We are a small firm that makes artificial hands to order, each for one child. The clinics we supply ask for a body-powered right hand for children who have a working wrist and a short palm but no fingers.

1. The wearer's own wrist works it, with no battery. Relaxing the wrist opens the hand.
2. First wearer, measured over the limb sock: forearm 65 mm across at 50 mm below the wrist crease, wrist 50 by 40 mm, palm 43 wide and 38 mm deep. The wrist bends 35 degrees. The end of the palm, 40 mm past the crease, pushes 60 N briefly and can keep up 25 N.
3. Length 300 mm from the lower rim to the longest fingertip, as set at the fitting.
4. Mass under 300 g.
5. It must pinch a pencil, close to a fist with the thumb out of the way, and carry 0.3 kg hooked on the four fingers.
6. The fingers must close round uneven objects. One that is stopped must not hold the others open.
7. Children lean on their hands: 100 N, backward, at the top of the palm.
8. The child puts it on and fastens it with the other hand alone. Any slack that wear brings must be taken up with the hand on the arm.
9. It meets sweat and daily hand washing, and nothing may rust.
10. We must be able to replace a broken finger and keep the rest.
11. 40 a year, each scaled to its wearer.
12. Parts and bought items under 300 euros a hand.

We have a bench shop with a small lathe, mill, pillar drill, laser cutter, press and sewing machine. Outside, we can call on moulders, foundries, sheet-metal and machining firms, printing bureaux of every kind, spring makers and fastener stockists.

# The design

## What one bend of the wrist can buy

60 N at 40 mm is 2.4 N m. I use 30 of the 35 degrees, so one stroke yields 2.4 × 0.524 = 1.26 J, and five digits must close on that. No lever adds to it. Friction and cord travel therefore decide the layout.

The hooked 0.3 kg puts 2.94 / 4 = 0.74 N on each finger. At the middle fingertip, 87 mm from its knuckle, that asks 64 N mm.

## Where the limb goes, and how the pull is shared

| Choice | Taken | Rejected | Why it loses |
|---|---|---|---|
| Wrist | palm and cuff in one shell; the limb tips a pad inside it | palm hinged to the cuff at the wrist | fingertips 226 mm from the hinge swing 2 × 226 × sin 15° = 117 mm as they close, away from the object |
| Pull | one running cord for all digits | five cords tied to the pad | a finger needs 14.7 mm of cord, so a 28 mm arm would give a similar pull; but the first finger to stop would stop the pad |
| Pad's hinge | steel pin, with two light springs | folded nylon strips alone | 19 N on each strip, 14 mm from its fold, gives 19 × 14 / 0.86 = about 310 MPa; nylon bears some 45 |
| Making | sintered nylon | moulded nylon | every wearer would need new moulds, which the cost aim rules out |

The one-piece shell has a price. The cord gear lies between limb and fingers, so the knuckles stand 80 mm beyond the pad's crown.

## One cord for five digits

The drive cord starts at a tensioner on the cuff's back. It runs round a sheave on the outer fork, under a guide, round the pad's sheave, under a second guide, round the inner fork, under a third guide and on to the thumb. Each fork slides in the palm and carries a balance bar, round which one cord serves two fingers. A stopped pair or thumb leaves its cord to the others. Within a pair the bar tilts 20 degrees, which allows 2 × 7 × sin 20° = 4.8 mm of difference; beyond that the cord must slide round the bar.

- **Travel.** A finger takes 9.64 mm at the knuckle and 5.05 at the middle joint. Each fork hangs in a loop, so the digits take 4 × 14.7 + 4.5 = 63.3 mm of cord, or 31.6 at the pad's sheave. That sheave stands 64.5 mm from the hinge and moves 2 × 64.5 × sin 15° = 33.4 mm, of which about 32.7 draws cord. Only 1 mm is spare.
- **Force.** 32.7 mm over 0.524 rad is a mean arm of 62 mm. 2400 / 62 / 2 = 19 N in each leg. I estimate 16 N at a finger after friction.
- **Keeping the cord in.** The 0.8 mm cord breaks at 700 N. Each sheave has 0.3 mm round its rim and at most 0.6 beside it, so the cord cannot slip past.

## The pad and its hinge

The pad turns on a 3 mm pin in the cuff's front wall, out of the arm's way. Its mouth is 48 wide and about 42 deep inside the foam. Two folded strips take up the hinge's play and help to bring the pad back. The hinge is only 14.6 wide, too narrow to resist a sideways wrist. A 14.2 mm crest on the pad therefore runs between two rails 15.4 apart.

## Knuckles first, tips last

At the knuckle the cord passes 7.5 mm from the pin with the notch closed, and about 5.5 with the finger straight. At the middle joint it has 4.1 and 2.7. The knuckle therefore tends to close first, and the tip stays out for a pinch. Both joints bend 80 degrees between butting backs and a closing notch, so they need no separate stops.

A closed knuckle gets 16 × 7.5 = 120 N mm, less about 17 for elastic and pin. A straight one gets 88 less 17, which is 71 against the 64 asked. At a straight middle joint 16 × 2.7 = 43, less 10 for the elastic and about 5 for the pin, leaves 28 against 0.74 × 41 = 30, so there the tip falls just short.

The little, ring and middle fingers share one 4 mm pin. The index has its own, turned 5 degrees so that it closes toward the middle finger.

## A thumb set by hand

The thumb swings 90 degrees between pinch and fist. Its cord crosses the swing axis, so the setting does not change the cord's length. Disc springs press it with 100 N. At a friction of 0.2, two faces of 3.3 mm mean radius hold 0.13 N m.

## A shell to lean on

100 N at the top of the palm bends the wrist by 100 × 101 = 10 N m at the rear window. A plain 2.2 mm wall with two windows is thin for that, so four thickened flats run past the openings. I estimate 13 MPa at the window corners, still to be tested.

Four 6 mm slots part the cuff into leaves. They let the rim close by up to 24 / π = 7.6 mm in diameter. The leaves bend near the top of the slots, so at the strap's height little more than half of that is left: from about 67 to 63 inside 4 mm padding. With 3 mm it would stop at 65, the arm's own width, and not grip. One strap end is sewn to a bar; the other turns round a second bar and closes on itself, so one hand pulls it tight.

## Pieces and how they are made

| Piece | Material | Process | What it asks of the shape |
|---|---|---|---|
| Shell, pad | PA12 | sintered upright, tumbled, bores reamed | straight access for each reamer |
| Fingers, thumb | PA12 | sintered on their sides, reamed | an opening from each hollow for the powder |
| Cover, forks, bars, tensioner, flexures | PA12 | sintered; forks and bars reamed | dowel seats open to a drift |
| Six sheaves | acetal | turned | groove and bore in one chucking |
| Nine pins | stainless steel 316 | turned | stock diameters of 2, 3 and 4 mm |
| Padding | foam, 4 mm in the cuff and 3 mm in the pad | laser-cut | flat patches |
| Dowels, grooved pin, screws, washer, disc springs | stainless steel | bought | standard sizes |
| Thumb's threaded insert | brass | bought | a drilled hole, into which it is melted |
| Cord liners | PTFE tube | bought | pressed to a shoulder |
| Strap, cords, elastics | hook-and-loop, braid, elastic | bought | open pockets for knots |

Bores that fit are sintered undersize and then cut, because a sintered bore is too rough and too uncertain in size for a pin.

## Building it and opening it again

1. Fit the guide sheaves, tensioner, liners and thumb insert to the shell.
2. Pin the bars and sheaves into the forks and lay them in the palm.
3. Add the thumb, then the four fingers, and press in the two knuckle pins.
4. Pass in the pad with its flexures, bond their feet, and press in the hinge pin.
5. Thread and knot the cords, then close the cover with three screws.
6. Fit the strap and the remaining padding.

To change a finger, its cords are untied at the tip, and an M2 screw draws its knuckle pin out. Worn slack goes at the tensioner, whose screw can be reached on the arm. It is first set at the middle of its 10 mm of travel, so 5 mm remain for wear.

## Check against the brief

| Need | Verdict |
|---|---|
| 1 Wrist-powered, opens when relaxed | met by layout, except while the catch is set, which the clinics must accept; elastic settings to be tested |
| 2 Fit and stroke | met: mouth of 48 × 42 mm for a palm of 43 × 38, 59 mm between the flats for a wrist of 50, and stroke of 30 of the 35 degrees; with 4 mm foam the cuff closes to about 65 − 2 = 63 on a 65 mm arm; its hold is to be tested |
| 3 Length 300 mm | met: 212.5 + 87.5 × cos 6° = 299.5 |
| 4 Under 300 g | estimated at 242 g without catch and tape; to be weighed with them |
| 5 Pencil, fist, 0.3 kg | pencil and fist to be tested; 0.3 kg at the very fingertips is missed: at the brief 60 N push a straight middle joint gives 28 of the 30 N mm asked, and at 25 N still less |
| 6 Uneven objects | to be tested; within a pair, more than 4.8 mm of difference depends on the cord sliding round the bar |
| 7 Lean of 100 N | to be tested |
| 8 One-handed fastening, slack | strap closes on itself, which a child has yet to try with one hand; 5 mm of take-up from the middle setting, but how far cord and knots give with wear must be measured |
| 9 Sweat and washing | the pins are turned from 316, which is slower to cut than 303, because 303 can pit in salty sweat; the bought dowels, grooved pin, screws and washer are still 304 and the disc springs 301, which can pit too, so the former must be ordered in 316 and a more resistant steel found for the springs; the foam and its adhesive are to be tested |
| 10 Finger change | by layout, pins draw out once the finger's cords are untied; whether an M2 thread can pull the 57 mm pin out of its press fit has to be worked out |
| 11 40 a year, scaled | no tooling, but not shown yet: the model holds only the first wearer's sizes, so a second wearer's hand has to be drawn from it, and the bench hours for 40 added up |
| 12 300 euros | not costed, which must be done before release, catch and tape included; one printed material, no moulds, pins of stock diameter and bought dowels serve it |

Weak spots, of which I accept only the last:

- Two bent fingers pinch with about 103 / 78 + 103 / 87 = 2.5 N at full push, and under 1 N at the 25 N that can be kept up. A full cup must be cradled. I have to ask the clinics whether so light a pinch will do.
- Nothing locks the grip. At 25 N the hooked 0.3 kg is not held at the fingertips. A catch, set and freed by the other hand, must hold the pad where the 60 N push leaves it before the load is hung on; the pin's friction then helps, and a straight middle joint holds 43 − 10 + 5 = 38 N mm against 30. It adds mass and cost, and has to let go if the hand is caught.
- 60 N on the 24 × 15 mm face of the crown foam is 0.17 MPa, and the 25 N kept up is 0.07, which can harm the skin. A larger crown foam has to be drawn, and its comfort needs a fitting.
- A hard fall can crack the wrist; I expect that near 340 N. Woven tape must be bonded to the outside of the shell, over the four flats but short of the cover, with openings for the drive cord and the guide pins, to keep a broken shell together and its edges off the arm; a shell has to be broken to prove it.
- Threading and knotting are slow handwork.

## A hook that tires and a wrist that can break

The model that follows has neither catch nor tape yet, and its crown foam is still the small one. All three hold up the first hand: the foam because its pressure can harm the skin, the tape because a fall could hurt the child, the catch because need 5 stays unmet without it. For the catch I have to work out where it grips and at what pull it lets go; for the tape, how it lies round the guide sheaves' walls, which stand out of the shell's back, and what bonds it to nylon.

design.py (build123d, millimetres) builds the pieces and their assembly, and ends with product, the parts list, where each made piece names the folder of its shop programs. Part 1 of 3:

FILE: design.py
"""A child's body-powered right hand in sintered nylon."""

import functools
import math
from itertools import accumulate

from build123d import *


# ---------------------------------------------------------------- common sizes
PLAY = 0.3  # each side of a sliding or swinging piece
BARREL_GAP = 0.4  # round a hinge barrel
LEAD_IN = 0.4
FAR = 150  # reach of a cut that runs out of the piece
PIN_D, PIN_CHAMFER = 3, 0.4
PIN_KNURL = 2.5
TIGHT_BORE, RUNNING_BORE = 2.96, 3.2
REAM_RUNOUT = 0.5  # a blind bore is so much deeper than its pin
DRILL_POINT, SPRING_BACK = 0.3, 0.01  # height of a drill's cone, in diameters; nylon closes so much behind a drill
KNOCK_OUT, KNOCK_OUT_LONG = 1.3, 4  # the hole for a drift behind a dowel's seat
PIN_WAY, DRIFT_WAY = 3, 2.2  # a guide sheave's pin goes in by the one, and is driven back through the other
LONG_PIN, SHORT_PIN = 17, 14
DOWEL_D, DOWEL_LONG, DOWEL_TIGHT, DOWEL_FREE = 2, 8, 1.97, 2.2
CORD_D, CORD_HOLE, LIP_WIDE, LIP_PAST = 0.5, 1.6, 1.4, 30
DRIVE_CORD_D = 0.8  # thicker than any gap round or beside a sheave
ELASTIC_D, ELASTIC_HOLE = 1.5, 2.2
LINER_D, LINER_BORE, LINER_SEAT, LINER_THROAT, LINER_FREE = 2, 1, 1.9, 1.3, 2.6  # the seat and the throat under its shoulder are drilled
THUMB_LINER_BORE = 1.2  # AWG 17 tube: pressed into its seat, it still passes the drive cord
SHEAVE_D, SHEAVE_T, SHEAVE_GROOVE, SHEAVE_FLANGE = 10, 3.2, 1, 1.4  # its groove has that radius, and is so deep
SHEAVE_PITCH = SHEAVE_D / 2 - SHEAVE_FLANGE + DRIVE_CORD_D / 2
SHEAVE_SLOT, SHEAVE_ROOM = SHEAVE_T + 2 * PLAY, SHEAVE_D / 2 + PLAY  # each runs in a pocket that follows its rim all round the cord's wrap

# ---------------------------------------------------------------- cuff and palm
CUFF_TURN = -14  # window, pad and slots face toward the little finger
HAND_TURN = -4  # the fingers close toward the thumb's tip
CUFF_WALL, PALM_WALL = 2.2, 2
RIM_EDGE = 1  # chamfer inside the rim, where the arm goes in
SKIN_ROWS = [  # z, left, right, front, back, fullness, turn
    (0, -38, 50, -44, 44, 2, CUFF_TURN),
    (16, -37, 46, -41, 41, 2, CUFF_TURN),
    (33, -36.5, 42, -38.5, 38.5, 2, CUFF_TURN),
    (50, -36, 39, -36.5, 36.5, 2, CUFF_TURN),
    (66, -35.5, 37, -35, 35, 2, CUFF_TURN),
    (85, -35.5, 35.5, -32.5, 32.5, 2, CUFF_TURN),
    (110, -34, 34, -28.5, 28.5, 2.1, CUFF_TURN),
    (140, -33, 32.5, -24.5, 25.5, 2.2, CUFF_TURN),
    (153, -33.5, 31.5, -22, 23.5, 2.3, -10),
    (165, -36.5, 31.5, -18.5, 21.5, 2.4, -7),
    (175, -40, 32, -16, 20, 2.6, -5),
    (187, -43, 32, -13, 18, 2.9, HAND_TURN),
    (199, -45, 32, -11, 15.5, 3.6, HAND_TURN),
    (209, -46.5, 32.5, -9.5, 14, 4.6, HAND_TURN),
    (226, -48, 32.5, -8, 14, 5, HAND_TURN),
]
THUMB_BALL = [(10, 175, 17, 19, 17, 0), (27, 170, 8, 9, 16, 0)]  # x, z, height, spread across, spread along, slant
PALM_RELIEF = [(-29, 171, 4.5, 13, 17, 0), (-11, 186, -2.5, 12, 14, 0), (-16, 198, -2, 26, 4, 0.3)]  # the heel, the hollow and the crease
BANDS, BAND_RISE, BAND_EDGE = [(0, 10.5), (19.5, 32)], 1.8, 0.6
# A hook-and-loop strap runs inside the upper band and draws the four leaves onto the arm. At the back one end is sewn round a bar; the other
# turns round a second bar on the same leaf and closes on itself, so one hand pulls it tight. Headings are from the thumb side
STRAP_Z, STRAP_WIDE, STRAP_T, STRAP_PLAY, STRAP_FLOOR = sum(BANDS[1]) / 2, 10, 1.4, 0.4, 1.1
STRAP_OPEN, STRAP_ENDS, STRAP_BARS, STRAP_RAMP = (30, 143), (33, 140), (67, 82), 9
STRAP_HOOK = 50  # turned back, the strap meets its own outer face, so that face is loop and ends in a tab of hook this long
BUCKLE, BUCKLE_BAR = (55, 62, 86, 89), (4.5, 3)  # where the two rails rise and fall; a bar's width and thickness
STUD_COUNT, STUD_Z, STUD_FIRST = 8, 15, 4
STUD_WIDE, STUD_HIGH, STUD_RISE, STUD_EDGE, STUD_NECK, STUD_STEM = 10, 7.5, 4, 1.6, 1.6, 5.5
LEAF_COUNT, SLOT_WIDE = 4, 6
CROSSBAR_Z, CROSSBAR_LONG, CROSSBAR_HIGH = 59.5, 25, 5
WINDOW_TOP, WINDOW_SILL, WINDOW_BACK, WINDOW_CORNER, WINDOW_TOP_CORNER = 139.5, 69, -3, 13, 4
SILL_Y, SILL_SLOPE = -34, 25  # the sill climbs from the front toward the sides
SILL_TOOTH = (-15, -11.5, 2)  # beyond each flexure the sill rises to a point: from, to, height
BULKHEAD = 2.4
# Inside, the wall thickens to four flats that carry the palm past the windows: along both edges of the pad's window, and on each side of the rear one.
# 100 N on the top of the palm then gives 13 MPa at the window's corners, and on its heel 11 MPa.
WRIST_RIBS = {  # heading from the thumb side: z, distance from the middle
    10: [(53, 37), (60, 31.5), (88, 30.3), (117, 30.3), (130, 27.5), (142, 26.5), (160, 31)],
    52: [(100, 31), (114, 26), (142, 25.5), (150, 27)],
    135: [(100, 31), (114, 26), (142, 25), (156, 27)],
    188: [(53, 34.5), (60, 29), (142, 26.5), (166, 35)],
}
REAR_WINDOW_Z, REAR_WINDOW_WIDE, REAR_WINDOW_HIGH, REAR_WINDOW_CORNER = 124.5, 28, 8, 3
LOOP_Z, LOOP_LONG, LOOP_WIDE, LOOP_OUT, LOOP_BAR, LOOP_Y = 85.5, 25, 7, 40.5, 2.2, 2  # a loop to hang the hand up by
FOAM_T, FOAM_R, FOAM_ARC, FOAM_HIGH, FOAM_Z = 3, 37, 64, 44, 31
CUFF_FOAM_T = 4  # with 3, the closed cuff would be as wide as the arm

# ---------------------------------------------------------------- pad and flexures
PAD_STROKE, PAD_GAP = 30, 9.4
PAD_WALL, PAD_FRONT, PAD_SIDE = 1.8, 2, 2.4  # walls at back and crown, front and sides
PAD_ROWS = [  # z, left, right, front, back, fullness; the back flares toward the hem, to lead the limb in
    (74, -20, 21, -33, 22, 2.8),
    (83, -23.5, 26, -35.5, 20.5, 2.6),
    (93, -26, 29.5, -37.5, 17, 2.5),
    (103, -27, 31, -36.5, 14.5, 2.4),
    (111, -26.5, 30, -33.5, 11.5, 2.3),
    (120, -22, 26, -28.5, 7, 2.3),
    (126, -18.5, 22.5, -23.5, 3.5, 2.3),
    (129.5, -14, 18, -19.5, 0, 2.3),
    (131.2, -7.5, 11.5, -15, -3.5, 2.2),
    (131.8, 0, 4, -10.5, -8, 2),
]
PAD_HEM, HEM_ROLL = 88.5, 1.7  # at the back, where the limb slides in, the hem is rolled to that radius
NUBS, NUB_R = [(-8, -14, 125), (0.5, -16, 125.5), (9, -16, 125), (16.5, -14.5, 122.5)], 6
ARCH_Y, ARCH_WIDE, ARCH_TOP, ARCH_CORNER = -8, 15, 112, 3
LINING_Y, LINING_Z, LINING_LEAN = -29.4, 86, 5  # the foam on which the limb pushes; its lower end covers the hinge
CROWN_AT, CROWN_LEAN, CROWN_ARC, CROWN_HIGH = (1, -26.5, 118), 34, 40, 15  # foam for the limb's end, where it has its longest lever
FLEX_R, FLEX_T, FLEX_STRIP, FLEX_SWEEP, FLEX_REACH, FLEX_FOLD = 32.6, 1.5, 2.3, 54, 28, 4.5
FLEX_SLOT = (PAD_GAP - 2 * FLEX_STRIP) / 3
FLEX_MIDDLE = WINDOW_SILL + PAD_GAP / 2
TENON_X, TENON_WIDE, TENON_DEEP, TENON_GAP = 9.6, 3.6, 3.5, 0.25  # the foot
# The head is a peg that turns and slides in a cheek of the hinge, so the strips are only bent, by 3 mm, and never wrung
PEG_Y, PEG_Z, PEG_D, PEG_TIP, PEG_HOLE, PEG_ROOM = -30.9, 78.6, 2, 1.6, 2.6, 4.6
FLEX_PRESS = 0.3  # at rest the pad bends each head so far forward
# The folded strips are the pad's spring. They would not bear the cord's pull, so a pin between them does, whose knuckles lie in the wall
PAD_PIVOT_Y, PAD_PIVOT_Z, HINGE_R, HINGE_WIDE = -33, 74, 3.2, 14.6
SILL_BEAD, BEAD_Z, BEAD_RAMP = (36, 28.8), CROSSBAR_Z + CROSSBAR_HIGH / 2 + 0.5, 3  # half-axes of the bead that spreads the hinge's load round the cuff
RIB_WIDE, RIB_LOW, RIB_TOP, RIB_NOTCH = 2.2, 55.5, 80.5, 82  # the thin rib crosses the front crossbar, and ends in a notch in the pad's hem

# ---------------------------------------------------------------- the drive cord's sheaves and its tensioner
DRIVE_X, DRIVE_ARM, DRIVE_ANGLE, DRIVE_LEAN = -3, 64.5, 44.5, 14  # the pad's sheave: from the hinge, behind the upright, and its lean toward the guide
CLEVIS_NEAR, CLEVIS_FAR, CLEVIS_WALL, CLEVIS_ROOT = 5.5, 6.8, 1.8, 10  # its open and its closed end, from the sheave's pin
CLEVIS_WIDE, CLEVIS_TOP = 2 * (SHEAVE_ROOM + CLEVIS_WALL), SHEAVE_SLOT / 2 + CLEVIS_WALL
# A crest on the clevis runs between two rails, which take the limb's sideways push off the hinge and lead the clevis into its slot
CREST_LONG, CREST_HIGH, RAIL_GAP, RAIL_T = 4.5, 5.5, CLEVIS_WIDE + 4 * PLAY, 1.8
RAIL_CORNERS = [(-9, 140.5), (3, 134), (16, 115), (25, 119.5), (11, 140.5)]  # y, z; the front edge clears the cup as it is lifted in
SLOT_END, SLOT_LIP = 3.5, 1  # the slot's rear end, and what its bevel leaves of the bulkhead
GUIDE_Y, GUIDE_Z, GUIDE_LONG, GUIDE_WALL = 23, 113, 18, 2  # the pin of the two guide sheaves that lead the cord to the pad
THUMB_SHEAVE_AT, THUMB_DOWEL = (14, 23, 104), 10  # the third has a dowel of its own, and stands in the plane of its two legs
WRIST_HOLE = 5
TENSIONER_HEADING, TENSIONER_OUT, TENSIONER_Z, TENSIONER_LEAN = 21, 40, 69, 10.5  # on the back of the cuff; it leans, so that a driver clears the bands
TENSIONER_SIDE, TENSIONER_LONG, TENSIONER_RANGE, TENSIONER_FLOOR = 6, 24, 10, 2.2
TENSIONER_PILOT, TENSIONER_PILOT_DEEP, EYE_Z, EYE_TAB, EYE_EDGE = 2.3, 17.5, 20.6, 3, 1
TENSIONER_SCREW = (2.9, 19, 5.5, 2.4)  # shank, length, head, head height
HOUSING_LONG, HOUSING_WALL, DRIVER_HOLE = 17.5, 1.6, 4.2

# ---------------------------------------------------------------- fingers
KNUCKLE_AT, KNUCKLE_TILT = (0, 5.5, 212.5), 6
INDEX_CANT = -5  # the index finger has a pin of its own, on which it closes toward the middle finger
KNUCKLE_D, KNUCKLE_TIGHT, KNUCKLE_FREE, KNUCKLE_PIN, INDEX_PIN, PIN_GAP = 4, 3.96, 4.2, 57, 21, 0.3
PULL_THREAD, PULL_PITCH, PULL_DEEP, PULL_HOLE_DEEP, PULL_SINK = 2, 0.4, 6, 7.5, 2.4  # an M2 screw draws each of the two pins out
KNUCKLE_R, TOOTH_R, KNUCKLE_BACK = 4.5, 6, 8
JOINT_R, JOINT_BACK, TONGUE = 3.5, 7.5, 8
BASE_BEVEL, PALM_BEVEL = 60, 20  # the notch at a knuckle
JOINT_BEVEL = 40  # each face of the notch at a middle joint
FINGER_BEND = BASE_BEVEL + PALM_BEVEL
TEETH, CHEEKS = [(-31, 5.6), (-11, 5.6), (11, 8)], (-43, 27.5)  # place and width; the palm's end cheeks keep the outer fingers on their pins
PIN_JOINT = TEETH[-1][0]  # the two pins meet in the third tooth
PALM_EDGES, INDEX_MOUTH = (-46.6, 32.5), 1.2  # the index cheek's face slants, so its chamfer begins so far beyond the edge
# From a pin to the cord in its closed notch, and the radius of the lip over which the cord bends there. At a middle joint the cord has
# about half of its arm at the knuckle, so the knuckle closes first and a fingertip stays out in a pinch
CORD_ARM, KNUCKLE_LIP, JOINT_ARM, JOINT_LIP, JOINT_GROOVE = 7.5, 3, 4.1, 2, 2.5
RAMP_LONG, ELASTIC_RISE, ELASTIC_DEEP = 8.5, 0.9, 2.4
POCKET_Z, POCKET_LONG, POCKET_MORE, POCKET_WIDE, POCKET_DEEP, KNOT_BAR = 15.5, 7, 2.5, 4.6, 5.5, 2.6
ESCAPE_D, HOLLOW_WALL, HOLLOW_FOOT, CORD_TUBE, ELASTIC_TUBE = 4, 2, 12, 3.4, 4.4
CREASE_AT, CREASE_DEEP, CREASE_SPREAD = 0.45, 0.8, 2.5  # the soft fold across each tip, at that share of its length
FINGERS = {  # place along the knuckle pin, length of the base section, height of the escape hole, depth of the tip's dome
    "index": (22, 47, 19, 7), "middle": (0, 46.5, 17.5, 7), "ring": (-21, 39.5, 14, 7), "little": (-39.5, 22, None, 6)}
FINGER_ROWS = {  # z, left, right, front, back, fullness
    "index": [(-7, -10.5, 10.5, -11, 8, 3.4), (6, -10, 11, -13.5, 8, 3.2), (24, -8, 12.5, -14.5, 8, 2.7), (38, -6.5, 13, -10, 8, 2.6), (48, -6, 13, -7.5, 7.5, 2.6),
              (56, -5, 12.5, -8.5, 6.5, 2.3), (64, -4.5, 12, -10.5, 4, 2.2), (71, -2, 12, -14, -0.5, 2.2)],
    "middle": [(-7, -10.5, 10.5, -11, 8, 3.4), (6, -10.5, 10.5, -13, 8, 3.2), (22, -9.5, 11, -13.5, 8, 2.8), (36, -8.5, 11, -10, 8, 2.6), (47, -8, 11.5, -7.5, 7.5, 2.6),
               (56, -8, 10.5, -8, 7, 2.4), (65, -7.5, 10, -9.5, 5, 2.2), (73, -6.5, 9, -12.5, 1.5, 2.2), (80.5, -5.5, 8.5, -17, -3, 2.2)],
    "ring": [(-7, -9.5, 9.5, -10.5, 8, 3.4), (5, -9.5, 9.5, -12, 8, 3.2), (19, -9, 9.5, -12, 8, 3), (30, -8.5, 9, -9.5, 8, 2.6), (40, -9.5, 7.5, -7, 7.5, 2.6),
             (48, -11, 5.5, -7.5, 7, 2.4), (56, -12, 3.5, -9, 5, 2.2), (63, -13, 1.5, -12, 2, 2.2), (70, -12.5, 1.5, -16, -2.5, 2.2)],
    "little": [(-7, -8, 8, -8, 8, 3.4), (2, -8, 8, -8, 8, 3.2), (12, -8.5, 7.5, -8, 8, 3), (22, -9.5, 6, -7, 7.5, 2.6), (30, -10, 4.5, -7.5, 7, 2.4),
               (38, -9.5, 3, -8.5, 4.5, 2.2), (45.5, -9, 2, -12, -0.5, 2.2)],
}

# ---------------------------------------------------------------- thumb
THUMB_AT, THUMB_FORWARD, THUMB_INWARD = (7.5, -44, 208), 31, 12  # its middle joint, and how it leans
THUMB_ROWS = [(-13, -12, 12, -12, 9, 2.3), (0, -11, 10.5, -11, 7.5, 2.5), (10, -10, 9.5, -11, 7, 2.3), (20, -9.5, 9, -9.5, 6.5, 2.5), (27, -8.5, 8.5, -6.5, 6.5, 2.7)]
THUMB_DOME, THUMB_BACK, THUMB_FULL = 8, 7.5, 0.25
THUMB_BEND, THUMB_ARM = 60, 4.6  # with this arm the fingers outpush the thumb, which stands on its stop in a pinch
THUMB_HOLLOW = [(-0.5, 0.5, -17, 16, 12), (2.5, 1, -51, 17, 19)]  # each end's middle, width and depth
SWING_AT, SWING_BACK, SWING_OUT, SWING_RANGE = (24, -19, 174), 7, 5, 90  # its axis leans back and outward
SEAM_HEADING, SEAM_MIDDLE = 200, 12
OUTER_HEADING = SEAM_HEADING + 180 - SWING_RANGE  # the thumb's root fills the angle between; each flank is a stop
SWING_R, LOWER_LUG, UPPER_LUG = 5, 5.5, 3.2
SWING_LOW, SWING_HIGH, SWING_CORD = -10, 7, -1.2  # along the axis: the barrel's ends and the cord
SWING_FOOT, SWING_PIN = SWING_LOW - BARREL_GAP - LOWER_LUG, 10
SWING_SHOULDER, SWING_THREAD, SWING_HEAD = (4, 6), (3, 4), (7, 3)  # diameter, length
WASHER, INSERT_D, INSERT_LONG, INSERT_HOLE, SWING_BORE = (9, 4.3, 0.8), 4, 5, 6, 4.2
DISC_D, DISC_BORE, DISC_T, DISC_COUNT = 8, 4.2, 0.3, 5  # DIN 2093 B 8
DISC_STACK = SWING_SHOULDER[1] - UPPER_LUG - WASHER[2]  # 0.75 under its free height, where it gives 100 N

# ---------------------------------------------------------------- inside the palm
DECK_TILT, DECK_T, HEAD_DEEP, HEAD_WALL, SWING_SOLID = 12, 1.6, 10, 4, 8.5  # the head is solid behind the deck's face, and a wall before it
TRACKS = {"inner": (("index", "middle"), 8), "outer": (("ring", "little"), -12)}  # two fingers, and the slant toward the wrist
FORK_Z, FORK_SIDE, FORK_SHEAVE, KEEL_WIDE, KEEL_OVER, KEEL_DEEP = -32, 8, 14, 4, 3, 2.2  # the keel runs so far past both dowels
FORK_LEAN, FORK_HOOD, FORK_SKIRT, FORK_SUNK = 7, 1.2, 1.5, 0.2  # its sheave leans toward the guides, under a hood that reaches past the axle
TAKE_UP_D, TAKE_UP_Y, TAKE_UP_Z = 1, -2.4, -7  # the elastic that keeps the drive cord taut, and its hole in each fork
FORK_SPARE = 2  # at each end of the stroke, for the error in a finger cord's knots
BAR_ARM, BAR_CORE, BAR_RIM, BAR_T, BAR_TILT, BAR_GROOVE = 7, 2.5, 3.6, 3.2, 20, 1.2
FINGER_LINER, LINER_SUNK, THUMB_LINER, THUMB_LINER_SUNK = 8, 0.5, 5, 3.5
THUMB_SEAT = (-10.5, 1.5)  # the drilled stretch of the thumb's way, from the swing axis
COVER_CORNERS, COVER_R, COVER_GAP = [(-35, -14.5), (18, -14.5), (17, -44), (6, -66), (-21, -66), (-33, -44)], 8, 0.25
POSTS, POST_D, POST_PILOT, POST_DEEP, COVER_SEAT = [(-27, -20.5), (9, -20.5), (-7.4, -61)], 5, 1.8, 8.5, 2.5
COVER_BOSS = 7
CLEAT_D, CLEAT_T = 8, 1.2  # a flange on each upper post, under which two elastics are tied together
COVER_SCREW = (2.2, 9.5, 4.2, 1.8)  # shank, length, head, head height

# ---------------------------------------------------------------- frames
ACROSS = Rot(0, 90, 0)  # lays a pin along x
CUFF = Rot(0, 0, CUFF_TURN)
HAND = Pos(KNUCKLE_AT) * Rot(0, 0, HAND_TURN) * Rot(0, -KNUCKLE_TILT, 0)
INDEX = HAND * Pos(PIN_JOINT, 0, 0) * Rot(0, 0, INDEX_CANT) * Pos(-PIN_JOINT, 0, 0)
PAD_HINGE = Pos(0, PAD_PIVOT_Y, PAD_PIVOT_Z)  # from here to HOUSING, in the cuff's frame
TIPPED = PAD_HINGE * Rot(PAD_STROKE, 0, 0) * PAD_HINGE.inverse()
CLEVIS = PAD_HINGE * Rot(-DRIVE_ANGLE, 0, 0) * Pos(DRIVE_X, 0, DRIVE_ARM) * Rot(-DRIVE_LEAN, 0, 0)
CLEVIS_MOUTH = CLEVIS * Pos(0, 0, CLEVIS_TOP)
LINING = Pos(0, LINING_Y, LINING_Z) * Rot(90 + LINING_LEAN, 0, 0) * Pos(0, 0, -FOAM_R)
CROWN = Pos(CROWN_AT) * Rot(90 - CROWN_LEAN, 0, 0) * Pos(0, 0, -FOAM_R)
PEG_EYE = Pos(0, PEG_Y - (PEG_HOLE - PEG_D) / 2 - FLEX_PRESS, PEG_Z)
GUIDE_PIN = Pos(DRIVE_X, GUIDE_Y, GUIDE_Z)
HOUSING = Rot(0, 0, TENSIONER_HEADING) * Pos(0, TENSIONER_OUT, TENSIONER_Z) * Rot(TENSIONER_LEAN, 0, 0)
THUMB = Pos(THUMB_AT) * Rot(THUMB_FORWARD, 0, 0) * Rot(0, -THUMB_INWARD, 0) * Rot(0, 0, 180)
SWING = Pos(SWING_AT) * Rot(-SWING_BACK, SWING_OUT, 0)
FORK_AXLE = Pos(0, 0, -FORK_SHEAVE) * Rot(FORK_LEAN, 0, 0)  # in a fork's frame


def polar(radius, angle):
    return radius * math.cos(math.radians(angle)), radius * math.sin(math.radians(angle))


def at(frame, *point):
    return (frame * Pos(*point)).position


def way(frame, *direction):
    return (at(frame, *direction) - frame.position).normalized()


def take_up(arm, bend, lip=0):
    """Cord that a notch gives up as it closes."""
    return 2 * (arm + lip) * math.sin(math.radians(bend / 2)) - lip * math.radians(bend)


def fork_leg(track, side, travel=0):
    """Where the drive cord leaves a fork's sheave."""
    return at(TRACK[track], side * SHEAVE_PITCH, 0, -FORK_SHEAVE - travel)


def in_plane(middle, front, back):
    """The frame of a sheave whose two legs run to these points; x is its axle."""
    a, b = (front - middle).normalized(), (back - middle).normalized()
    return Plane(middle, x_dir=b.cross(a), z_dir=a + b).location


def on_guide(line, angle):
    """A point of the cord on a guide sheave."""
    return at(GUIDES[line], 0, *polar(SHEAVE_PITCH, angle))


def round_guide(line, target, side):
    """The angle at which a cord leaves a guide sheave for a point; side 1 is its front, -1 its back."""
    point = at(GUIDES[line].inverse(), target)
    return math.degrees(math.atan2(point.Z, point.Y) + side * math.acos(SHEAVE_PITCH / math.hypot(point.Y, point.Z)))


DECK = HAND * Pos(0, *polar(CORD_ARM, 180 + PALM_BEVEL)) * Rot(DECK_TILT, 0, 0)
FINGER = {name: (INDEX if name == "index" else HAND) * Pos(sizes[0], 0, 0) for name, sizes in FINGERS.items()}
TRACK = {name: DECK * Pos(sum(FINGERS[f][0] for f in pair) / 2, 0, 0) * Rot(0, slant, 0) * Pos(0, 0, FORK_Z) for name, (pair, slant) in TRACKS.items()}
FORK_TRAVEL = take_up(CORD_ARM, FINGER_BEND) + take_up(JOINT_ARM, FINGER_BEND, JOINT_LIP)
DECK_Y = FORK_SIDE / 2 + PLAY
TENSIONER_MID = TENSIONER_FLOOR + TENSIONER_RANGE / 2
SWING_POINT = at(SWING, 0, 0, SWING_CORD)
GUIDES = {"outer": CUFF * GUIDE_PIN * Pos(-SHEAVE_PITCH, 0, 0), "inner": CUFF * GUIDE_PIN * Pos(SHEAVE_PITCH, 0, 0),
          "thumb": in_plane(at(CUFF, *THUMB_SHEAVE_AT), SWING_POINT, fork_leg("inner", 1, FORK_TRAVEL / 2))}
GUIDE_LEG = {"outer": ("outer", 1), "inner": ("inner", -1), "thumb": ("inner", 1)}  # the fork, and its side, that each one's back leg runs to
SEAM = Plane(at(SWING, *polar(SEAM_MIDDLE, SEAM_HEADING), 0), z_dir=way(SWING, *polar(1, SEAM_HEADING + 90), 0))


# ---------------------------------------------------------------- lofted bodies
def faired(rows, count):
    """Rows at even steps, on curves that pass through the given ones and never overshoot them."""
    steps = [math.hypot(b[0] - a[0], max(abs(v - u) for u, v in zip(a[1:5], b[1:5]))) for a, b in zip(rows, rows[1:])]
    rates = [[(v - u) / h for u, v in zip(a, b)] for a, b, h in zip(rows, rows[1:], steps)]
    slopes = [rates[0], *([2 * p * q / (p + q) if p * q > 0 else 0 for p, q in zip(a, b)] for a, b in zip(rates, rates[1:])), rates[-1]]
    starts, out = [0, *accumulate(steps)], []
    for i in range(count):
        s = i * starts[-1] / (count - 1)
        k = max(j for j in range(len(steps)) if starts[j] <= s)
        t, h = (s - starts[k]) / steps[k], steps[k]
        out.append([(1 + 2 * t) * (1 - t) ** 2 * a + t * (1 - t) ** 2 * h * p + t * t * (3 - 2 * t) * b + t * t * (t - 1) * h * q
                    for a, b, p, q in zip(rows[k], rows[k + 1], slopes[k], slopes[k + 1])])
    return out


def row_at(rows, z):
    fine = faired(rows, 200)
    a, b = next((a, b) for a, b in zip(fine, fine[1:]) if b[0] >= z)
    return [u + (v - u) * (z - a[0]) / (b[0] - a[0]) for u, v in zip(a, b)]


def inset(row, wall):
    z, left, right, front, back, *rest = row
    return z, left + wall, right - wall, front + wall, back - wall, *rest


def domed(rows, depth):
    """The rows, closed by a dome that carries on the lean of the last two."""
    (z0, *before), (z, left, right, front, back, fullness) = rows[-2:]
    x, y = (left + right) / 2, (front + back) / 2
    lean = (y - (before[2] + before[3]) / 2) / (z - z0)
    cap = []
    for angle in (20, 38, 55, 70, 84):
        size, rise = polar(1, angle)
        shift = y + lean * depth * rise / 2
        cap.append((z + depth * rise, x + (left - x) * size, x + (right - x) * size, shift + (front - y) * size, shift + (back - y) * size, fullness))
    return [*rows, *cap]


def ring(row, count=20, swells=()):
    """Points round one row; swells raise its front."""
    z, left, right, front, back, fullness, turn = (*row, 0)[:7]
    middle, points = Vector((left + right) / 2, (front + back) / 2, z), []
    for k in range(count):
        c, s = polar(1, 140 + 360 * k / count)
        full = (abs(c) ** fullness + abs(s) ** fullness) ** (-1 / fullness)
        p = middle + Vector((right - left) / 2 * full * c, (back - front) / 2 * full * s).rotate(Axis.Z, turn)
        facing = min(max(0.15 - 1.6 * s, 0), 1)
        rise = sum(high * math.exp(-((p.X - x) / across) ** 2 - ((z - level - slant * (p.X - x)) / along) ** 2) for x, level, high, across, along, slant in swells)
        points.append(p - Vector(0, rise * facing ** 2 * (3 - 2 * facing)))
    return points


def lofted(rings, ruled=False):
    """A solid through rings of points; each ring is four splines that meet smoothly."""
    wires = []
    for ring_points in rings:
        quarter, points = len(ring_points) // 4, ring_points + ring_points[:3]
        ways = [(8 * (points[k + 1] - ring_points[k - 1]) - (points[k + 2] - ring_points[k - 2])) / 12 for k in range(0, len(ring_points) + 1, quarter)]
        wires.append(Wire([Edge.make_spline(points[k * quarter:(k + 1) * quarter + 1], ways[k:k + 2], parameters=list(range(quarter + 1)), scale=False) for k in range(4)]))
    return Solid.make_loft(wires, ruled)


@functools.cache
def skin():
    return lofted([ring(r, 48, THUMB_BALL + PALM_RELIEF) for r in faired(SKIN_ROWS, 48)])


@functools.cache
def palm_room():
    return lofted([ring(inset(row_at(SKIN_ROWS, z), PALM_WALL), 40, THUMB_BALL + PALM_RELIEF) for z in range(132, 220, 5)])


def cuff_room():
    return lofted([ring(inset(row_at(SKIN_ROWS, -1 + (WINDOW_TOP + 5) * k / 15), CUFF_WALL), 24) for k in range(16)])


@functools.cache
def finger_skin(name):
    _, length, _, dome = FINGERS[name]
    z = length + CREASE_AT * (FINGER_ROWS[name][-1][0] + dome - length)
    crease = (centre_x(name, z), z, -CREASE_DEEP, FAR, CREASE_SPREAD, 0)
    return lofted([ring(r, swells=[crease]) for r in faired(domed(FINGER_ROWS[name], dome), 42)])


@functools.cache
def thumb_skin():
    """From the seam on the ball of the palm to the tip, in the thumb's frame."""
    rings = [ring(r, 28) for r in faired(domed(THUMB_ROWS, THUMB_DOME), 20)]
    along, root = way(THUMB, 0, 0, 1), []
    for p in rings[0]:
        out = way(THUMB, p.X, p.Y - (THUMB_ROWS[0][3] + THUMB_ROWS[0][4]) / 2, 0)
        out -= along * out.dot(SEAM.z_dir) / along.dot(SEAM.z_dir)
        edge = min((hit for hit, _ in skin().find_intersection_points(Axis(SEAM.origin, out)) if (hit - SEAM.origin).dot(out) > 0), key=lambda hit: (hit - SEAM.origin).length)
        root.append(at(THUMB.inverse(), edge))
    top, step, blend = THUMB_ROWS[0][0], rings[1][0].Z - rings[0][0].Z, []
    for k in range(math.ceil((top - min(p.Z for p in root)) / step) + 1, 0, -1):  # rings that flare from the first row out to the seam
        z, points = top - k * step, []
        for a, b in zip(rings[0], root):
            t = (z - top) / (b.Z - top)
            p = a + (b - a) * (t if t < 1 else 1 + math.tanh(3 * t - 3) / 3)
            points.append(Vector(p.X, p.Y + THUMB_FULL * max(a.Y, 0) * math.sin(math.pi * min(t, 1.3) ** 1.5), z))
        blend.append(points)
    return lofted(blend + rings)


# ---------------------------------------------------------------- features, for use inside a BuildPart
# A piece's function takes stock: so much smaller are its bores sintered, for drill and reamer to take out.
def rod(a, b, d):
    a, b = Vector(a), Vector(b)
    return Solid.make_cylinder(d / 2, (b - a).length, Plane(a, z_dir=b - a))


def lead_in(mouth, inward, d, over=0.1):
    """The chamfer at a bore's mouth; it begins so far over the face."""
    inward = Vector(inward).normalized()
    return Solid.make_cone(d / 2 + LEAD_IN + over, d / 2 - 0.1, LEAD_IN + 0.1 + over, Plane(Vector(mouth) - inward * over, z_dir=inward))


def cut(*tools):
    add(list(tools), mode=Mode.SUBTRACT)


def drilled(mouth, d, deep):
    """A blind hole, down from the frame's origin, with the drill's point."""
    with BuildPart(mode=Mode.PRIVATE) as hole:
        with BuildSketch(Plane.XZ):
            Polygon((0, 0), (0, -deep - DRILL_POINT * d), (d / 2, -deep), (d / 2, 0), align=None)
        revolve(axis=Axis.Z)
    return mouth * hole.part


def dowel_seat(mouth, stock, sunk=0):
    """A bore for a dowel, down from the frame's origin; a drift reaches it through the small hole in its floor."""
    deep = DOWEL_LONG + sunk + REAM_RUNOUT
    cut(drilled(mouth, DOWEL_TIGHT - stock, deep))
    cut(mouth * lead_in((0, 0, 0), (0, 0, -1), DOWEL_TIGHT, 0.1 + 2 * sunk), mouth * rod((0, 0, -deep - KNOCK_OUT_LONG), (0, 0, 1 - deep), KNOCK_OUT - SPRING_BACK - stock))


def sheave_pocket(front, back, reach):
    """The room for a sheave on the x axis. It follows the rim between the angles at which the cord leaves, and opens along both legs."""
    starts = [Vector(polar(SHEAVE_ROOM, angle)) for angle in (back, front)]
    ends = [start + Vector(polar(reach, angle)) for start, angle in zip(starts, (back + 90, front - 90))]
    with BuildSketch(Plane.YZ) as pocket:
        with BuildLine():
            Polyline(starts[0], *ends, starts[1])
            ThreePointArc(starts[1], polar(SHEAVE_ROOM, (front + back) / 2 + 180), starts[0])
        make_face()
    return extrude(pocket.sketch, SHEAVE_SLOT / 2, both=True, mode=Mode.PRIVATE)


def sector(start, end, barrel=0, reach=FAR, plane=Plane.YZ):
    """What lies between two angles about a hinge, outside its barrel."""
    with BuildSketch(plane) as sketch:
        Polygon((0, 0), *(polar(reach, start + (end - start) * k / 6) for k in range(7)), align=None)
        if barrel:
            Circle(barrel, mode=Mode.SUBTRACT)
    return sketch.sketch


def ramp(back, toward):
    """The open groove in which an elastic dives from a joint into its tunnel."""
    floor = back - ELASTIC_DEEP - ELASTIC_HOLE / 2 - 0.1
    with BuildSketch(Plane.YZ) as sketch:
        corners = [(back + 3, -toward), (back, -toward), (back - 0.3, toward), (floor, toward * (RAMP_LONG - 1.5)), (floor, toward * RAMP_LONG), (back + 3, toward * RAMP_LONG)]
        Polygon(*corners[::-toward], align=None)
    return extrude(sketch.sketch, ELASTIC_HOLE / 2 + 0.1, both=True, mode=Mode.PRIVATE)


def on_lip(arm, bevel, radius, angle=0):
    """The cord's y and z on a lip: at angle 0 it runs along the digit, and at -bevel it leaves the notch's face squarely."""
    (y, z), (dy, dz) = polar(arm + radius, 180 - bevel), polar(radius, angle)
    return y + dy, z + dz


def lip(arm, bevel, radius, barrel, toward=1, cord=CORD_D):
    """The mouth of a cord's way: a slot with a round lip, which runs out in a groove on the barrel."""
    line, top = on_lip(arm, bevel, radius)[0], on_lip(arm, bevel, radius, LIP_PAST)[1]
    arc = [on_lip(arm + cord * 0.6, bevel, radius - cord * 0.6, angle) for angle in (-bevel - 20, 0, LIP_PAST)]
    corners = [arc[-1], (arc[-1][0], top + 0.3), (line + CORD_HOLE * 0.6, top + 0.3), (line + CORD_HOLE * 0.6, -barrel), (-arm - radius, -barrel), arc[0]]
    with BuildSketch(Plane.YZ) as sketch:
        with BuildLine():
            ThreePointArc(*((y, z * toward) for y, z in arc))
            Polyline(*((y, z * toward) for y, z in corners))
        make_face()
        Circle(barrel, mode=Mode.SUBTRACT)
    return extrude(sketch.sketch, LIP_WIDE / 2, both=True, mode=Mode.PRIVATE)


def behind_lip(arm, bevel, radius, toward=1):
    """Where the round way begins."""
    return Vector(0, on_lip(arm, bevel, radius)[0], toward * on_lip(arm, bevel, radius, LIP_PAST)[1])


def tongue_end(joint, bevel, back, arm, stock, cord=CORD_D):
    """The upper end of a base section: a tongue that runs on the pin."""
    extrude(joint * sector(0, 180 + bevel, JOINT_R), 40, both=True, mode=Mode.SUBTRACT)
    face, bore = TONGUE / 2, RUNNING_BORE - stock
    cut(*(joint * rod((side * face, 0, 0), (side * 20, 0, 0), 2 * (JOINT_R + BARREL_GAP)) for side in (-1, 1)))
    with BuildSketch() as edge:  # a lead-in round the tongue's free end; its root stays whole
        Polygon((face + 0.1, JOINT_R - LEAD_IN - 0.1), (face + 0.1, JOINT_R + 0.1), (face - LEAD_IN - 0.1, JOINT_R + 0.1), align=None)
        mirror(about=Plane.YZ)
    cut(joint * Rot(20, 0, 0) * revolve(edge.sketch, Axis.X, 140, mode=Mode.PRIVATE))
    cut(joint * rod((-20, 0, 0), (20, 0, 0), bore), joint * lip(arm, bevel, JOINT_LIP, JOINT_GROOVE, -1, cord))
    cut(joint * ramp(back, -1), *(joint * lead_in((side * TONGUE / 2, 0, 0), (-side, 0, 0), RUNNING_BORE) for side in (-1, 1)))


def cheek_end(bevel, back, half, arm, stock, cord=CORD_D):
    """The lower end of a tip section: two cheeks that hold the pin."""
    slot = TONGUE / 2 + PLAY
    extrude(sector(180 - bevel, 360, JOINT_R), 40, both=True, mode=Mode.SUBTRACT)
    cut(rod((-slot, 0, 0), (slot, 0, 0), 2 * (JOINT_R + BARREL_GAP)))
    cut(rod((-20, 0, 0), (20, 0, 0), TIGHT_BORE - stock), lip(arm, bevel, JOINT_LIP, JOINT_GROOVE, 1, cord))
    cut(ramp(back, 1), lead_in((-slot, 0, 0), (-1, 0, 0), TIGHT_BORE), lead_in((half, 0, 0), (-1, 0, 0), TIGHT_BORE, 0.6))


def knot_pocket(x, z, y0, y1, bar_y):
    """A pocket with a crossbar, round which the cords are tied; beyond the bar it opens into the hollow."""
    with BuildSketch(Plane.XZ.offset(-y1)) as sketch:
        with Locations((x, z + math.copysign(POCKET_MORE / 2, z))):
            RectangleRounded(POCKET_WIDE, POCKET_LONG + POCKET_MORE, 1.2)
    extrude(sketch.sketch, y1 - y0, mode=Mode.SUBTRACT)
    add(rod((x - POCKET_WIDE / 2 - 0.5, bar_y, z), (x + POCKET_WIDE / 2 + 0.5, bar_y, z), KNOT_BAR))


# ---------------------------------------------------------------- fingers
def centre_x(name, z):
    row = row_at(FINGER_ROWS[name], z)
    return (row[1] + row[2]) / 2


def joint_of(name):
    """The middle joint, in the base section's frame."""
    length = FINGERS[name][1]
    return Pos(centre_x(name, length), 0, length)


def pocket_x(name):
    length = FINGERS[name][1]
    return centre_x(name, length + POCKET_Z) - centre_x(name, length)


def base_cord(name):
    return behind_lip(CORD_ARM, BASE_BEVEL, KNUCKLE_LIP), at(joint_of(name), behind_lip(JOINT_ARM, JOINT_BEVEL, JOINT_LIP, -1))


def tip_cord(x, arm=JOINT_ARM, bevel=JOINT_BEVEL):
    start = behind_lip(arm, bevel, JOINT_LIP)
    return start, Vector(x, start.Y, POCKET_Z - 2)


def base_tunnel(name):
    return Vector(0, KNUCKLE_BACK - ELASTIC_DEEP, RAMP_LONG), at(joint_of(name), 0, JOINT_BACK - ELASTIC_DEEP, -RAMP_LONG)


def tip_tunnel(x, back=JOINT_BACK):
    return Vector(0, back - ELASTIC_DEEP - 0.5, RAMP_LONG), Vector(x, back - ELASTIC_DEEP - 1.9, POCKET_Z - 2)


def channel(a, b, d, over=1):
    """A straight way that runs a little past both ends."""
    step = (b - a).normalized() * over
    return rod(a - step, b + step, d)


def finger_base(name, stock):
    station, length, escape, _ = FINGERS[name]
    with BuildPart() as base:
        add(finger_skin(name))
        extrude(sector(180 - BASE_BEVEL, 360, KNUCKLE_R), 40, both=True, mode=Mode.SUBTRACT)
        tongue_end(joint_of(name), JOINT_BEVEL, JOINT_BACK, JOINT_ARM, stock)
        for x, wide in ((tooth - station, wide) for tooth, wide in TEETH if abs(tooth - station) < 12):
            side, half = math.copysign(1, x), wide / 2 + PLAY
            cut(rod((x - half, 0, 0), (x + half, 0, 0), 2 * (TOOTH_R + BARREL_GAP)), lead_in((x - side * half, 0, 0), (-side, 0, 0), KNUCKLE_FREE))
        for x in (cheek - station for cheek in CHEEKS if abs(cheek - station) < 12):
            side = math.copysign(1, x)
            cut(rod((x - side * PLAY, 0, 0), (side * 20, 0, 0), 2 * (KNUCKLE_R + BARREL_GAP)), lead_in((x - side * PLAY, 0, 0), (-side, 0, 0), KNUCKLE_FREE))
        cut(rod((-20, 0, 0), (20, 0, 0), KNUCKLE_FREE - stock))
        cut(lip(CORD_ARM, BASE_BEVEL, KNUCKLE_LIP, KNUCKLE_R - PLAY), ramp(KNUCKLE_BACK, 1))
        cut(rod(*base_cord(name), CORD_HOLE), channel(*base_tunnel(name), ELASTIC_HOLE, 0.5))
        if escape:  # the longer sections are hollow, and tubes lead cord and elastic through; the powder leaves by the round hole
            room = lofted([ring(inset(row_at(FINGER_ROWS[name], 5 + (length - 9) * k / 7), HOLLOW_WALL)) for k in range(8)])
            x, rise, foot = centre_x(name, escape), math.tan(math.radians(BASE_BEVEL)), HOLLOW_WALL / math.cos(math.radians(BASE_BEVEL))
            with BuildSketch(Plane.YZ) as hollow:
                Polygon((KNUCKLE_BACK, HOLLOW_FOOT), (KNUCKLE_BACK, length - RAMP_LONG - 4), (2, length - 7), (-2, length - 7), (-11, length - 13), (-11, foot + 11 * rise), ((foot - HOLLOW_FOOT) / rise, HOLLOW_FOOT), align=None)
                fillet(hollow.vertices(), 1)
            cut((room & extrude(hollow.sketch, 20, both=True, mode=Mode.PRIVATE)) - rod(*base_cord(name), CORD_TUBE) - rod(*base_tunnel(name), ELASTIC_TUBE))
            mouth = Pos(x - 1, -escape / rise, escape) * Rot(-BASE_BEVEL, 0, 0)
            cut(mouth * rod((0, 0, -1), (0, 0, HOLLOW_WALL + 1), ESCAPE_D))
    return base.part


def tip_hollow(rows, dome, joint_z=0):
    """A tip is hollow from its knot pocket on; the powder leaves by the pocket."""
    start, end = joint_z + POCKET_Z + KNOT_BAR, rows[-1][0]
    inner = [inset(row, HOLLOW_WALL) for row in (*(row_at(rows, start + (end - start) * k / 3) for k in range(3)), rows[-1])]
    return lofted([ring(r) for r in faired(domed(inner, dome - HOLLOW_WALL), 12)])


def finger_tip(name, stock):
    x, (_, length, _, dome) = pocket_x(name), FINGERS[name]
    with BuildPart() as tip:
        add(joint_of(name).inverse() * finger_skin(name))
        cheek_end(JOINT_BEVEL, JOINT_BACK, row_at(FINGER_ROWS[name], length)[2] - joint_of(name).position.X, JOINT_ARM, stock)
        cut(rod(*tip_cord(x), CORD_HOLE), channel(*tip_tunnel(x), ELASTIC_HOLE, 0.5))
        cut(joint_of(name).inverse() * tip_hollow(FINGER_ROWS[name], dome, length))
        knot_pocket(x, POCKET_Z, -POCKET_DEEP, 12, -0.5)
    return tip.part


def make_index_base(stock=0):
    return finger_base("index", stock)


def make_middle_base(stock=0):
    return finger_base("middle", stock)


def make_ring_base(stock=0):
    return finger_base("ring", stock)


def make_little_base(stock=0):
    return finger_base("little", stock)


def make_index_tip(stock=0):
    return finger_tip("index", stock)


def make_middle_tip(stock=0):
    return finger_tip("middle", stock)


def make_ring_tip(stock=0):
    return finger_tip("ring", stock)


def make_little_tip(stock=0):
    return finger_tip("little", stock)


# ---------------------------------------------------------------- thumb
THUMB_MOUTH = behind_lip(THUMB_ARM, THUMB_BEND / 2, JOINT_LIP, -1)
THUMB_TUNNEL = Vector(0, THUMB_BACK - ELASTIC_DEEP, -RAMP_LONG), Vector(0, THUMB_BACK - ELASTIC_DEEP - 1, 2 - POCKET_Z)
THUMB_LEAVES = round_guide("thumb", SWING_POINT, 1)
THUMB_LINE = on_guide("thumb", THUMB_LEAVES), SWING_POINT  # from its guide sheave to the swing axis
THUMB_WAY = (THUMB_LINE[1] - THUMB_LINE[0]).normalized()
THUMB_GUIDE = Plane(SWING_POINT, z_dir=THUMB_WAY).location


def swing_rod(low, high, d):
    return rod((0, 0, low), (0, 0, high), d)


def cord_fan():
    """The slot in the palm's barrel, in which the thumb's cord leaves the axis at any swing."""
    line = at(SWING.inverse() * THUMB, THUMB_MOUTH) - Vector(0, 0, SWING_CORD)
    slope, heading = line.Z / math.hypot(line.X, line.Y), math.degrees(math.atan2(line.Y, line.X))
    with BuildSketch(Plane.XZ.rotated((0, 0, heading - 15))) as fan:
        Polygon(*((r, SWING_CORD + slope * r + up) for r, up in ((0.6, 1.2), (0.6, -1.2), (SWING_R + 0.3, -1.2), (SWING_R + 0.3, 1.2))), align=None)
    return SWING * revolve(fan.sketch, Axis.Z, SWING_RANGE + 30, mode=Mode.PRIVATE)


def make_thumb_base(stock=0):
    hinge = THUMB.inverse() * SWING
    low, high = SWING_LOW - BARREL_GAP, SWING_HIGH + UPPER_LUG
    with BuildPart() as lugs:
        add([swing_rod(SWING_FOOT, low, 2 * SWING_R), swing_rod(SWING_HIGH, high, 2 * SWING_R)])
        fillet(lugs.edges().sort_by(Axis.Z)[0], SWING_R / 2)
    with BuildPart() as hollow:  # open to the knot pocket, by which the powder leaves
        for x, y, z, wide, deep in THUMB_HOLLOW:
            with BuildSketch(Plane.XY.offset(z)):
                with Locations((x, y)):
                    RectangleRounded(wide, deep, 0.36 * deep)
        loft(ruled=True)
        split(bisect_by=Plane(THUMB.inverse() * SEAM.offset(HOLLOW_WALL).location))
        cut(hinge * swing_rod(-30, 30, 2 * (SWING_R + BARREL_GAP + HOLLOW_WALL)))
    with BuildPart() as base:
        add(thumb_skin())
        tongue_end(Location(), THUMB_BEND / 2, THUMB_BACK, THUMB_ARM, stock, DRIVE_CORD_D)
        # two lugs, between which the palm's barrel stands
        extrude(hinge * Pos(0, 0, -50) * sector(OUTER_HEADING, SEAM_HEADING + 360, reach=80, plane=Plane.XY), 90, mode=Mode.SUBTRACT)
        add(hinge * lugs.part)
        cut(hinge * swing_rod(low, SWING_HIGH, 2 * (SWING_R + BARREL_GAP)), hinge * swing_rod(high, high + 20, WASHER[0] + 2 * PLAY))
        cut(hinge * swing_rod(SWING_FOOT - 1, low, DOWEL_TIGHT - stock), hinge * swing_rod(SWING_HIGH, high, SWING_BORE - stock))
        cut(hinge * swing_rod(SWING_FOOT - 20, SWING_FOOT, DOWEL_D + 2 * PLAY))  # a flute in the heel, for the reamer and the pin
        cut(hinge * lead_in((0, 0, low), (0, 0, -1), DOWEL_TIGHT), hinge * lead_in((0, 0, high), (0, 0, -1), SWING_BORE))
        cut(rod(at(THUMB.inverse(), SWING_POINT), THUMB_MOUTH, CORD_HOLE), channel(*THUMB_TUNNEL, ELASTIC_HOLE, 0.5))
        cut(hollow.part)
        knot_pocket(0, -POCKET_Z, -20, THUMB_BACK - 2, 1)
    return base.part


def make_thumb_tip(stock=0):
    with BuildPart() as tip:
        add(thumb_skin())
        cheek_end(THUMB_BEND / 2, THUMB_BACK, row_at(THUMB_ROWS, 0)[2] - 0.2, THUMB_ARM, stock, DRIVE_CORD_D)
        cut(rod(*tip_cord(0, THUMB_ARM, THUMB_BEND / 2), CORD_HOLE), channel(*tip_tunnel(0, THUMB_BACK), ELASTIC_HOLE, 0.5))
        cut(tip_hollow(THUMB_ROWS, THUMB_DOME))
        knot_pocket(0, POCKET_Z, -20, THUMB_BACK - 2.6, -1)
    return tip.part


# ---------------------------------------------------------------- shell
def sill(y, lift=0):
    return y, WINDOW_SILL + lift + (y - SILL_Y) * math.tan(math.radians(SILL_SLOPE))


def flexure_z(x, lift):
    """Height of an arc that runs with the window's sill, lift above it."""
    return WINDOW_SILL + FLEX_SWEEP - math.sqrt((FLEX_SWEEP - lift) ** 2 - x * x)


def curved_wall(x0, x1, z0, z1, grow):
    """A part of the cylinder in which the flexures lie, thicker by grow on both faces."""
    with BuildPart(mode=Mode.PRIVATE) as wall:
        with BuildSketch(Plane.XY.offset(z0)):
            Circle(FLEX_R + grow)
            Circle(FLEX_R - FLEX_T - grow, mode=Mode.SUBTRACT)
            with Locations(((x0 + x1) / 2, -FLEX_R)):
                Rectangle(x1 - x0, FLEX_R, mode=Mode.INTERSECT)
        extrude(amount=z1 - z0)
    return wall.part

def mortises(z0, z1):
    return [curved_wall(x - TENON_WIDE / 2 - TENON_GAP, x + TENON_WIDE / 2 + TENON_GAP, z0, z1, TENON_GAP) for x in (-TENON_X, TENON_X)]


def hoop(wide, inside, outside):
    """A ring of the cuff at the strap's height, between two depths under the skin."""
    outer, inner = (lofted([ring(inset(row_at(SKIN_ROWS, STRAP_Z + side * high / 2), depth), 24) for side in (-1, 1)], True) for depth, high in ((outside, wide), (inside, wide + 1)))
    return outer - inner


def round_band(start, end):
    """The wedge between two headings of the upper band."""
    middle = row_at(SKIN_ROWS, STRAP_Z)
    return Pos((middle[1] + middle[2]) / 2, 0) * CUFF * extrude(sector(start, end, reach=60, plane=Plane.XY), 2 * STRAP_Z, mode=Mode.PRIVATE)


def on_band(outline, wide):
    """A solid across the upper band. Its outline is a chain of curves through points, each a heading and a height over the skin."""
    wires = []
    for z in (STRAP_Z - wide / 2, STRAP_Z + wide / 2):
        _, left, right, front, back, *_ = row_at(SKIN_ROWS, z)
        frame = Pos((left + right) / 2, 0, z) * CUFF
        curves = [[at(frame, polar((right - left) / 2 + out, heading)[0], polar((back - front) / 2 + out, heading)[1], 0) for heading, out in curve] for curve in outline]
        edges = [Edge.make_spline(curve) for curve in curves if len(curve) > 1]
        edges += [Edge.make_line(a[-1], b[0]) for a, b in zip(curves, curves[1:] + curves[:1]) if (a[-1] - b[0]).length > 1e-6]
        wires.append(Wire(edges))
    return Solid.make_loft(wires, True)


def along_band(start, end, out):
    count = math.ceil(abs(end - start) / 6) + 1
    return [(start + (end - start) * k / count, out) for k in range(count + 1)]


def half_turn(heading, side, low, high):
    """From one height to another, round that side of a heading."""
    return [(heading + side * BAND_DEGREES * across, (low + high) / 2 + up) for k in range(7) for across, up in [polar((high - low) / 2, 30 * k - 90)]]


BAND_DEGREES = math.degrees(1 / row_at(SKIN_ROWS, STRAP_Z)[4])  # of one millimetre
STRAP_LOW = STRAP_FLOOR - CUFF_WALL  # heights over the skin
BAR_LOW = STRAP_LOW + STRAP_T + STRAP_PLAY
BAR_HIGH, BAR_HALF = BAR_LOW + BUCKLE_BAR[1], BAND_DEGREES * (BUCKLE_BAR[0] - BUCKLE_BAR[1]) / 2


def buckle():
    """The swell of the band from which the strap's way leaves two rails, and the two bars between them."""
    foot, start, end, heel = BUCKLE
    wide = BANDS[1][1] - BANDS[1][0]
    swell = on_band([along_band(heel, foot, -0.5), [(foot, BAND_RISE - 0.8)], along_band(start, end, BAR_HIGH + PLAY), [(heel, BAND_RISE - 0.8)]], wide)
    return swell, [on_band([half_turn(bar + BAR_HALF, 1, BAR_LOW, BAR_HIGH), half_turn(bar - BAR_HALF, -1, BAR_LOW, BAR_HIGH)[::-1]], wide - 1) for bar in STRAP_BARS]


def on_cuff(z, heading, wall=0):
    """A frame on the round part of the cuff: z outward, y up its slope."""
    points = []
    for level in (z - 12, z, z + 12):
        _, left, right, front, back, *_ = inset(row_at(SKIN_ROWS, level), wall)
        c, s = polar(1, heading - 90 - CUFF_TURN)
        radius = (((right - left) / 2 / c if c else FAR * 1e6) ** -2 + ((back - front) / 2 / s if s else FAR * 1e6) ** -2) ** -0.5
        points.append(Vector((left + right) / 2, 0, level) + Vector(*polar(radius, heading - 90)))
    across = Vector(*polar(1, heading))
    return Plane(points[1], across, across.cross(points[2] - points[0])).location


def stud():
    """A button on a neck."""
    with BuildPart(mode=Mode.PRIVATE) as button:
        with BuildSketch(Plane.XY.offset(STUD_NECK)):
            Ellipse(STUD_WIDE / 2, STUD_HIGH / 2)
        extrude(amount=STUD_RISE - STUD_NECK)
        fillet(button.edges().sort_by(Axis.Z)[-1], STUD_EDGE)
        with BuildSketch(Plane.XY.offset(-1)):
            Circle(STUD_STEM / 2)
        extrude(amount=STUD_NECK + 1)
    return button.part


def cover_outline(shrink):
    with BuildSketch(Plane.XZ.offset(-DECK_Y)) as outline:
        Polygon(*COVER_CORNERS[::-1], align=None)
        fillet(outline.vertices(), COVER_R)
        if shrink:
            offset(amount=-shrink)
    return DECK * extrude(outline.sketch, 30, dir=(0, 1, 0), mode=Mode.PRIVATE)


def liner_of(name):
    """A finger's cord leaves the palm's top face along z of this frame, in line with its end of the balance bar."""
    track = next(t for t, (pair, _) in TRACKS.items() if name in pair)
    mouth = at(FINGER[name], 0, *polar(CORD_ARM, 180 + PALM_BEVEL))
    return Plane(mouth, z_dir=mouth - at(TRACK[track], bar_end(name), 0, -FORK_TRAVEL / 2)).location


def bar_end(name):
    return BAR_ARM if any(name == pair[0] for pair, _ in TRACKS.values()) else -BAR_ARM


LINER_SEATS = [  # the frame; along it the seat's mouth and shoulder, and the end of the throat
    *((liner_of(name), 1, -LINER_SUNK - FINGER_LINER, -HEAD_DEEP - 1.5) for name in FINGERS),
    (THUMB_GUIDE, THUMB_SEAT[1] + 0.5, -THUMB_LINER_SUNK - THUMB_LINER, THUMB_SEAT[0] - 0.5)]


def post_of(name):
    return min(POSTS[:2], key=lambda post: abs(post[0] - FINGERS[name][0]))


def at_cleat(name):
    """Where a finger's elastic meets the post that it is tied round."""
    x, z = post_of(name)
    return at(DECK, x + math.copysign(POST_D / 2 + ELASTIC_D / 2, FINGERS[name][0] - x), DECK_Y - CLEAT_T - ELASTIC_D / 2, z)


def palm_tunnel(name):
    """An elastic's way from the back of the knuckle into the palm, aimed at its post."""
    start = at(FINGER[name], 0, KNUCKLE_BACK - ELASTIC_DEEP - 0.2, -RAMP_LONG)
    return start, start + (at_cleat(name) - start) * 0.55


def wrist_legs(travel=0):
    """The drive cord's four straight runs through the wrist, each from its lower end to a fork."""
    tops = {line: fork_leg(*leg, travel) for line, leg in GUIDE_LEG.items()}
    eye = at(CUFF * HOUSING, 0, 0, TENSIONER_MID + TENSIONER_LONG)
    return [(eye, fork_leg("outer", -1, travel)), *((on_guide(line, round_guide(line, top, -1)), top) for line, top in tops.items())]


def at_height(a, b, z):
    return a + (b - a) * ((z - a.Z) / (b.Z - a.Z))


@functools.cache
def wrist_ribs():
    ribs = []
    for heading, rows in WRIST_RIBS.items():
        with BuildPart(mode=Mode.PRIVATE) as rib:
            with BuildSketch(Plane.XZ.rotated((0, 0, CUFF_TURN + heading))):
                Polygon(*((out, z) for z, out in rows[::-1]), (50, rows[0][0]), (50, rows[-1][0]), align=None)
            extrude(amount=30, both=True)
        ribs.append(rib.part)
    return ribs


def palm_hollow():
    """The room in the palm, less the deck on which the forks slide and the posts for the cover."""
    with BuildPart(mode=Mode.PRIVATE) as room:
        add(palm_room())
        split(bisect_by=Plane.XY.offset(WINDOW_TOP + BULKHEAD))
        split(bisect_by=Plane(DECK).offset(-HEAD_WALL), keep=Keep.BOTTOM)
        cut(DECK * Solid.make_box(FAR, 40, 20, Plane((-FAR / 2, -DECK_Y - DECK_T / 2, -HEAD_DEEP))))
        split(bisect_by=SEAM.offset(-PALM_WALL), keep=Keep.BOTTOM)
        for solid in (SWING * swing_rod(-45, 45, 2 * SWING_SOLID), *wrist_ribs()):
            cut(solid)
        with BuildSketch(Plane(DECK * Pos(0, -DECK_Y, 0) * Rot(90, 0, 0))):
            with Locations((-8, -HEAD_DEEP - 40)):
                Rectangle(48, 90)
            for name, (_, slant) in TRACKS.items():
                top = at(DECK.inverse() * TRACK[name], 0, 0, KEEL_OVER + FORK_SPARE)
                with Locations(Pos(top.X, top.Z) * Rot(0, 0, -slant)):
                    Rectangle(KEEL_WIDE + 2 * PLAY, FORK_SHEAVE + 2 * KEEL_OVER + FORK_TRAVEL + 2 * FORK_SPARE, align=(Align.CENTER, Align.MAX), mode=Mode.SUBTRACT)
        extrude(amount=DECK_T, mode=Mode.SUBTRACT)
        cut(*(DECK * rod((x, -DECK_Y - 1, z), (x, DECK_Y, z), POST_D) for x, z in POSTS))
        cut(*(DECK * rod((x, DECK_Y - CLEAT_T, z), (x, DECK_Y, z), CLEAT_D) for x, z in POSTS[:2]))
    return room.part


def tooth(x, wide):
    """One of the palm's teeth; each flank stands square to the pin on its side."""
    right = INDEX if x == PIN_JOINT else HAND
    rings = [(HAND, -wide / 2, LEAD_IN), (HAND, LEAD_IN - wide / 2, 0), (right, wide / 2 - LEAD_IN, 0), (right, wide / 2, LEAD_IN)]
    return Solid.make_loft([frame * Wire.make_circle(TOOTH_R - less, Plane.YZ.offset(x + along)) for frame, along, less in rings], True)
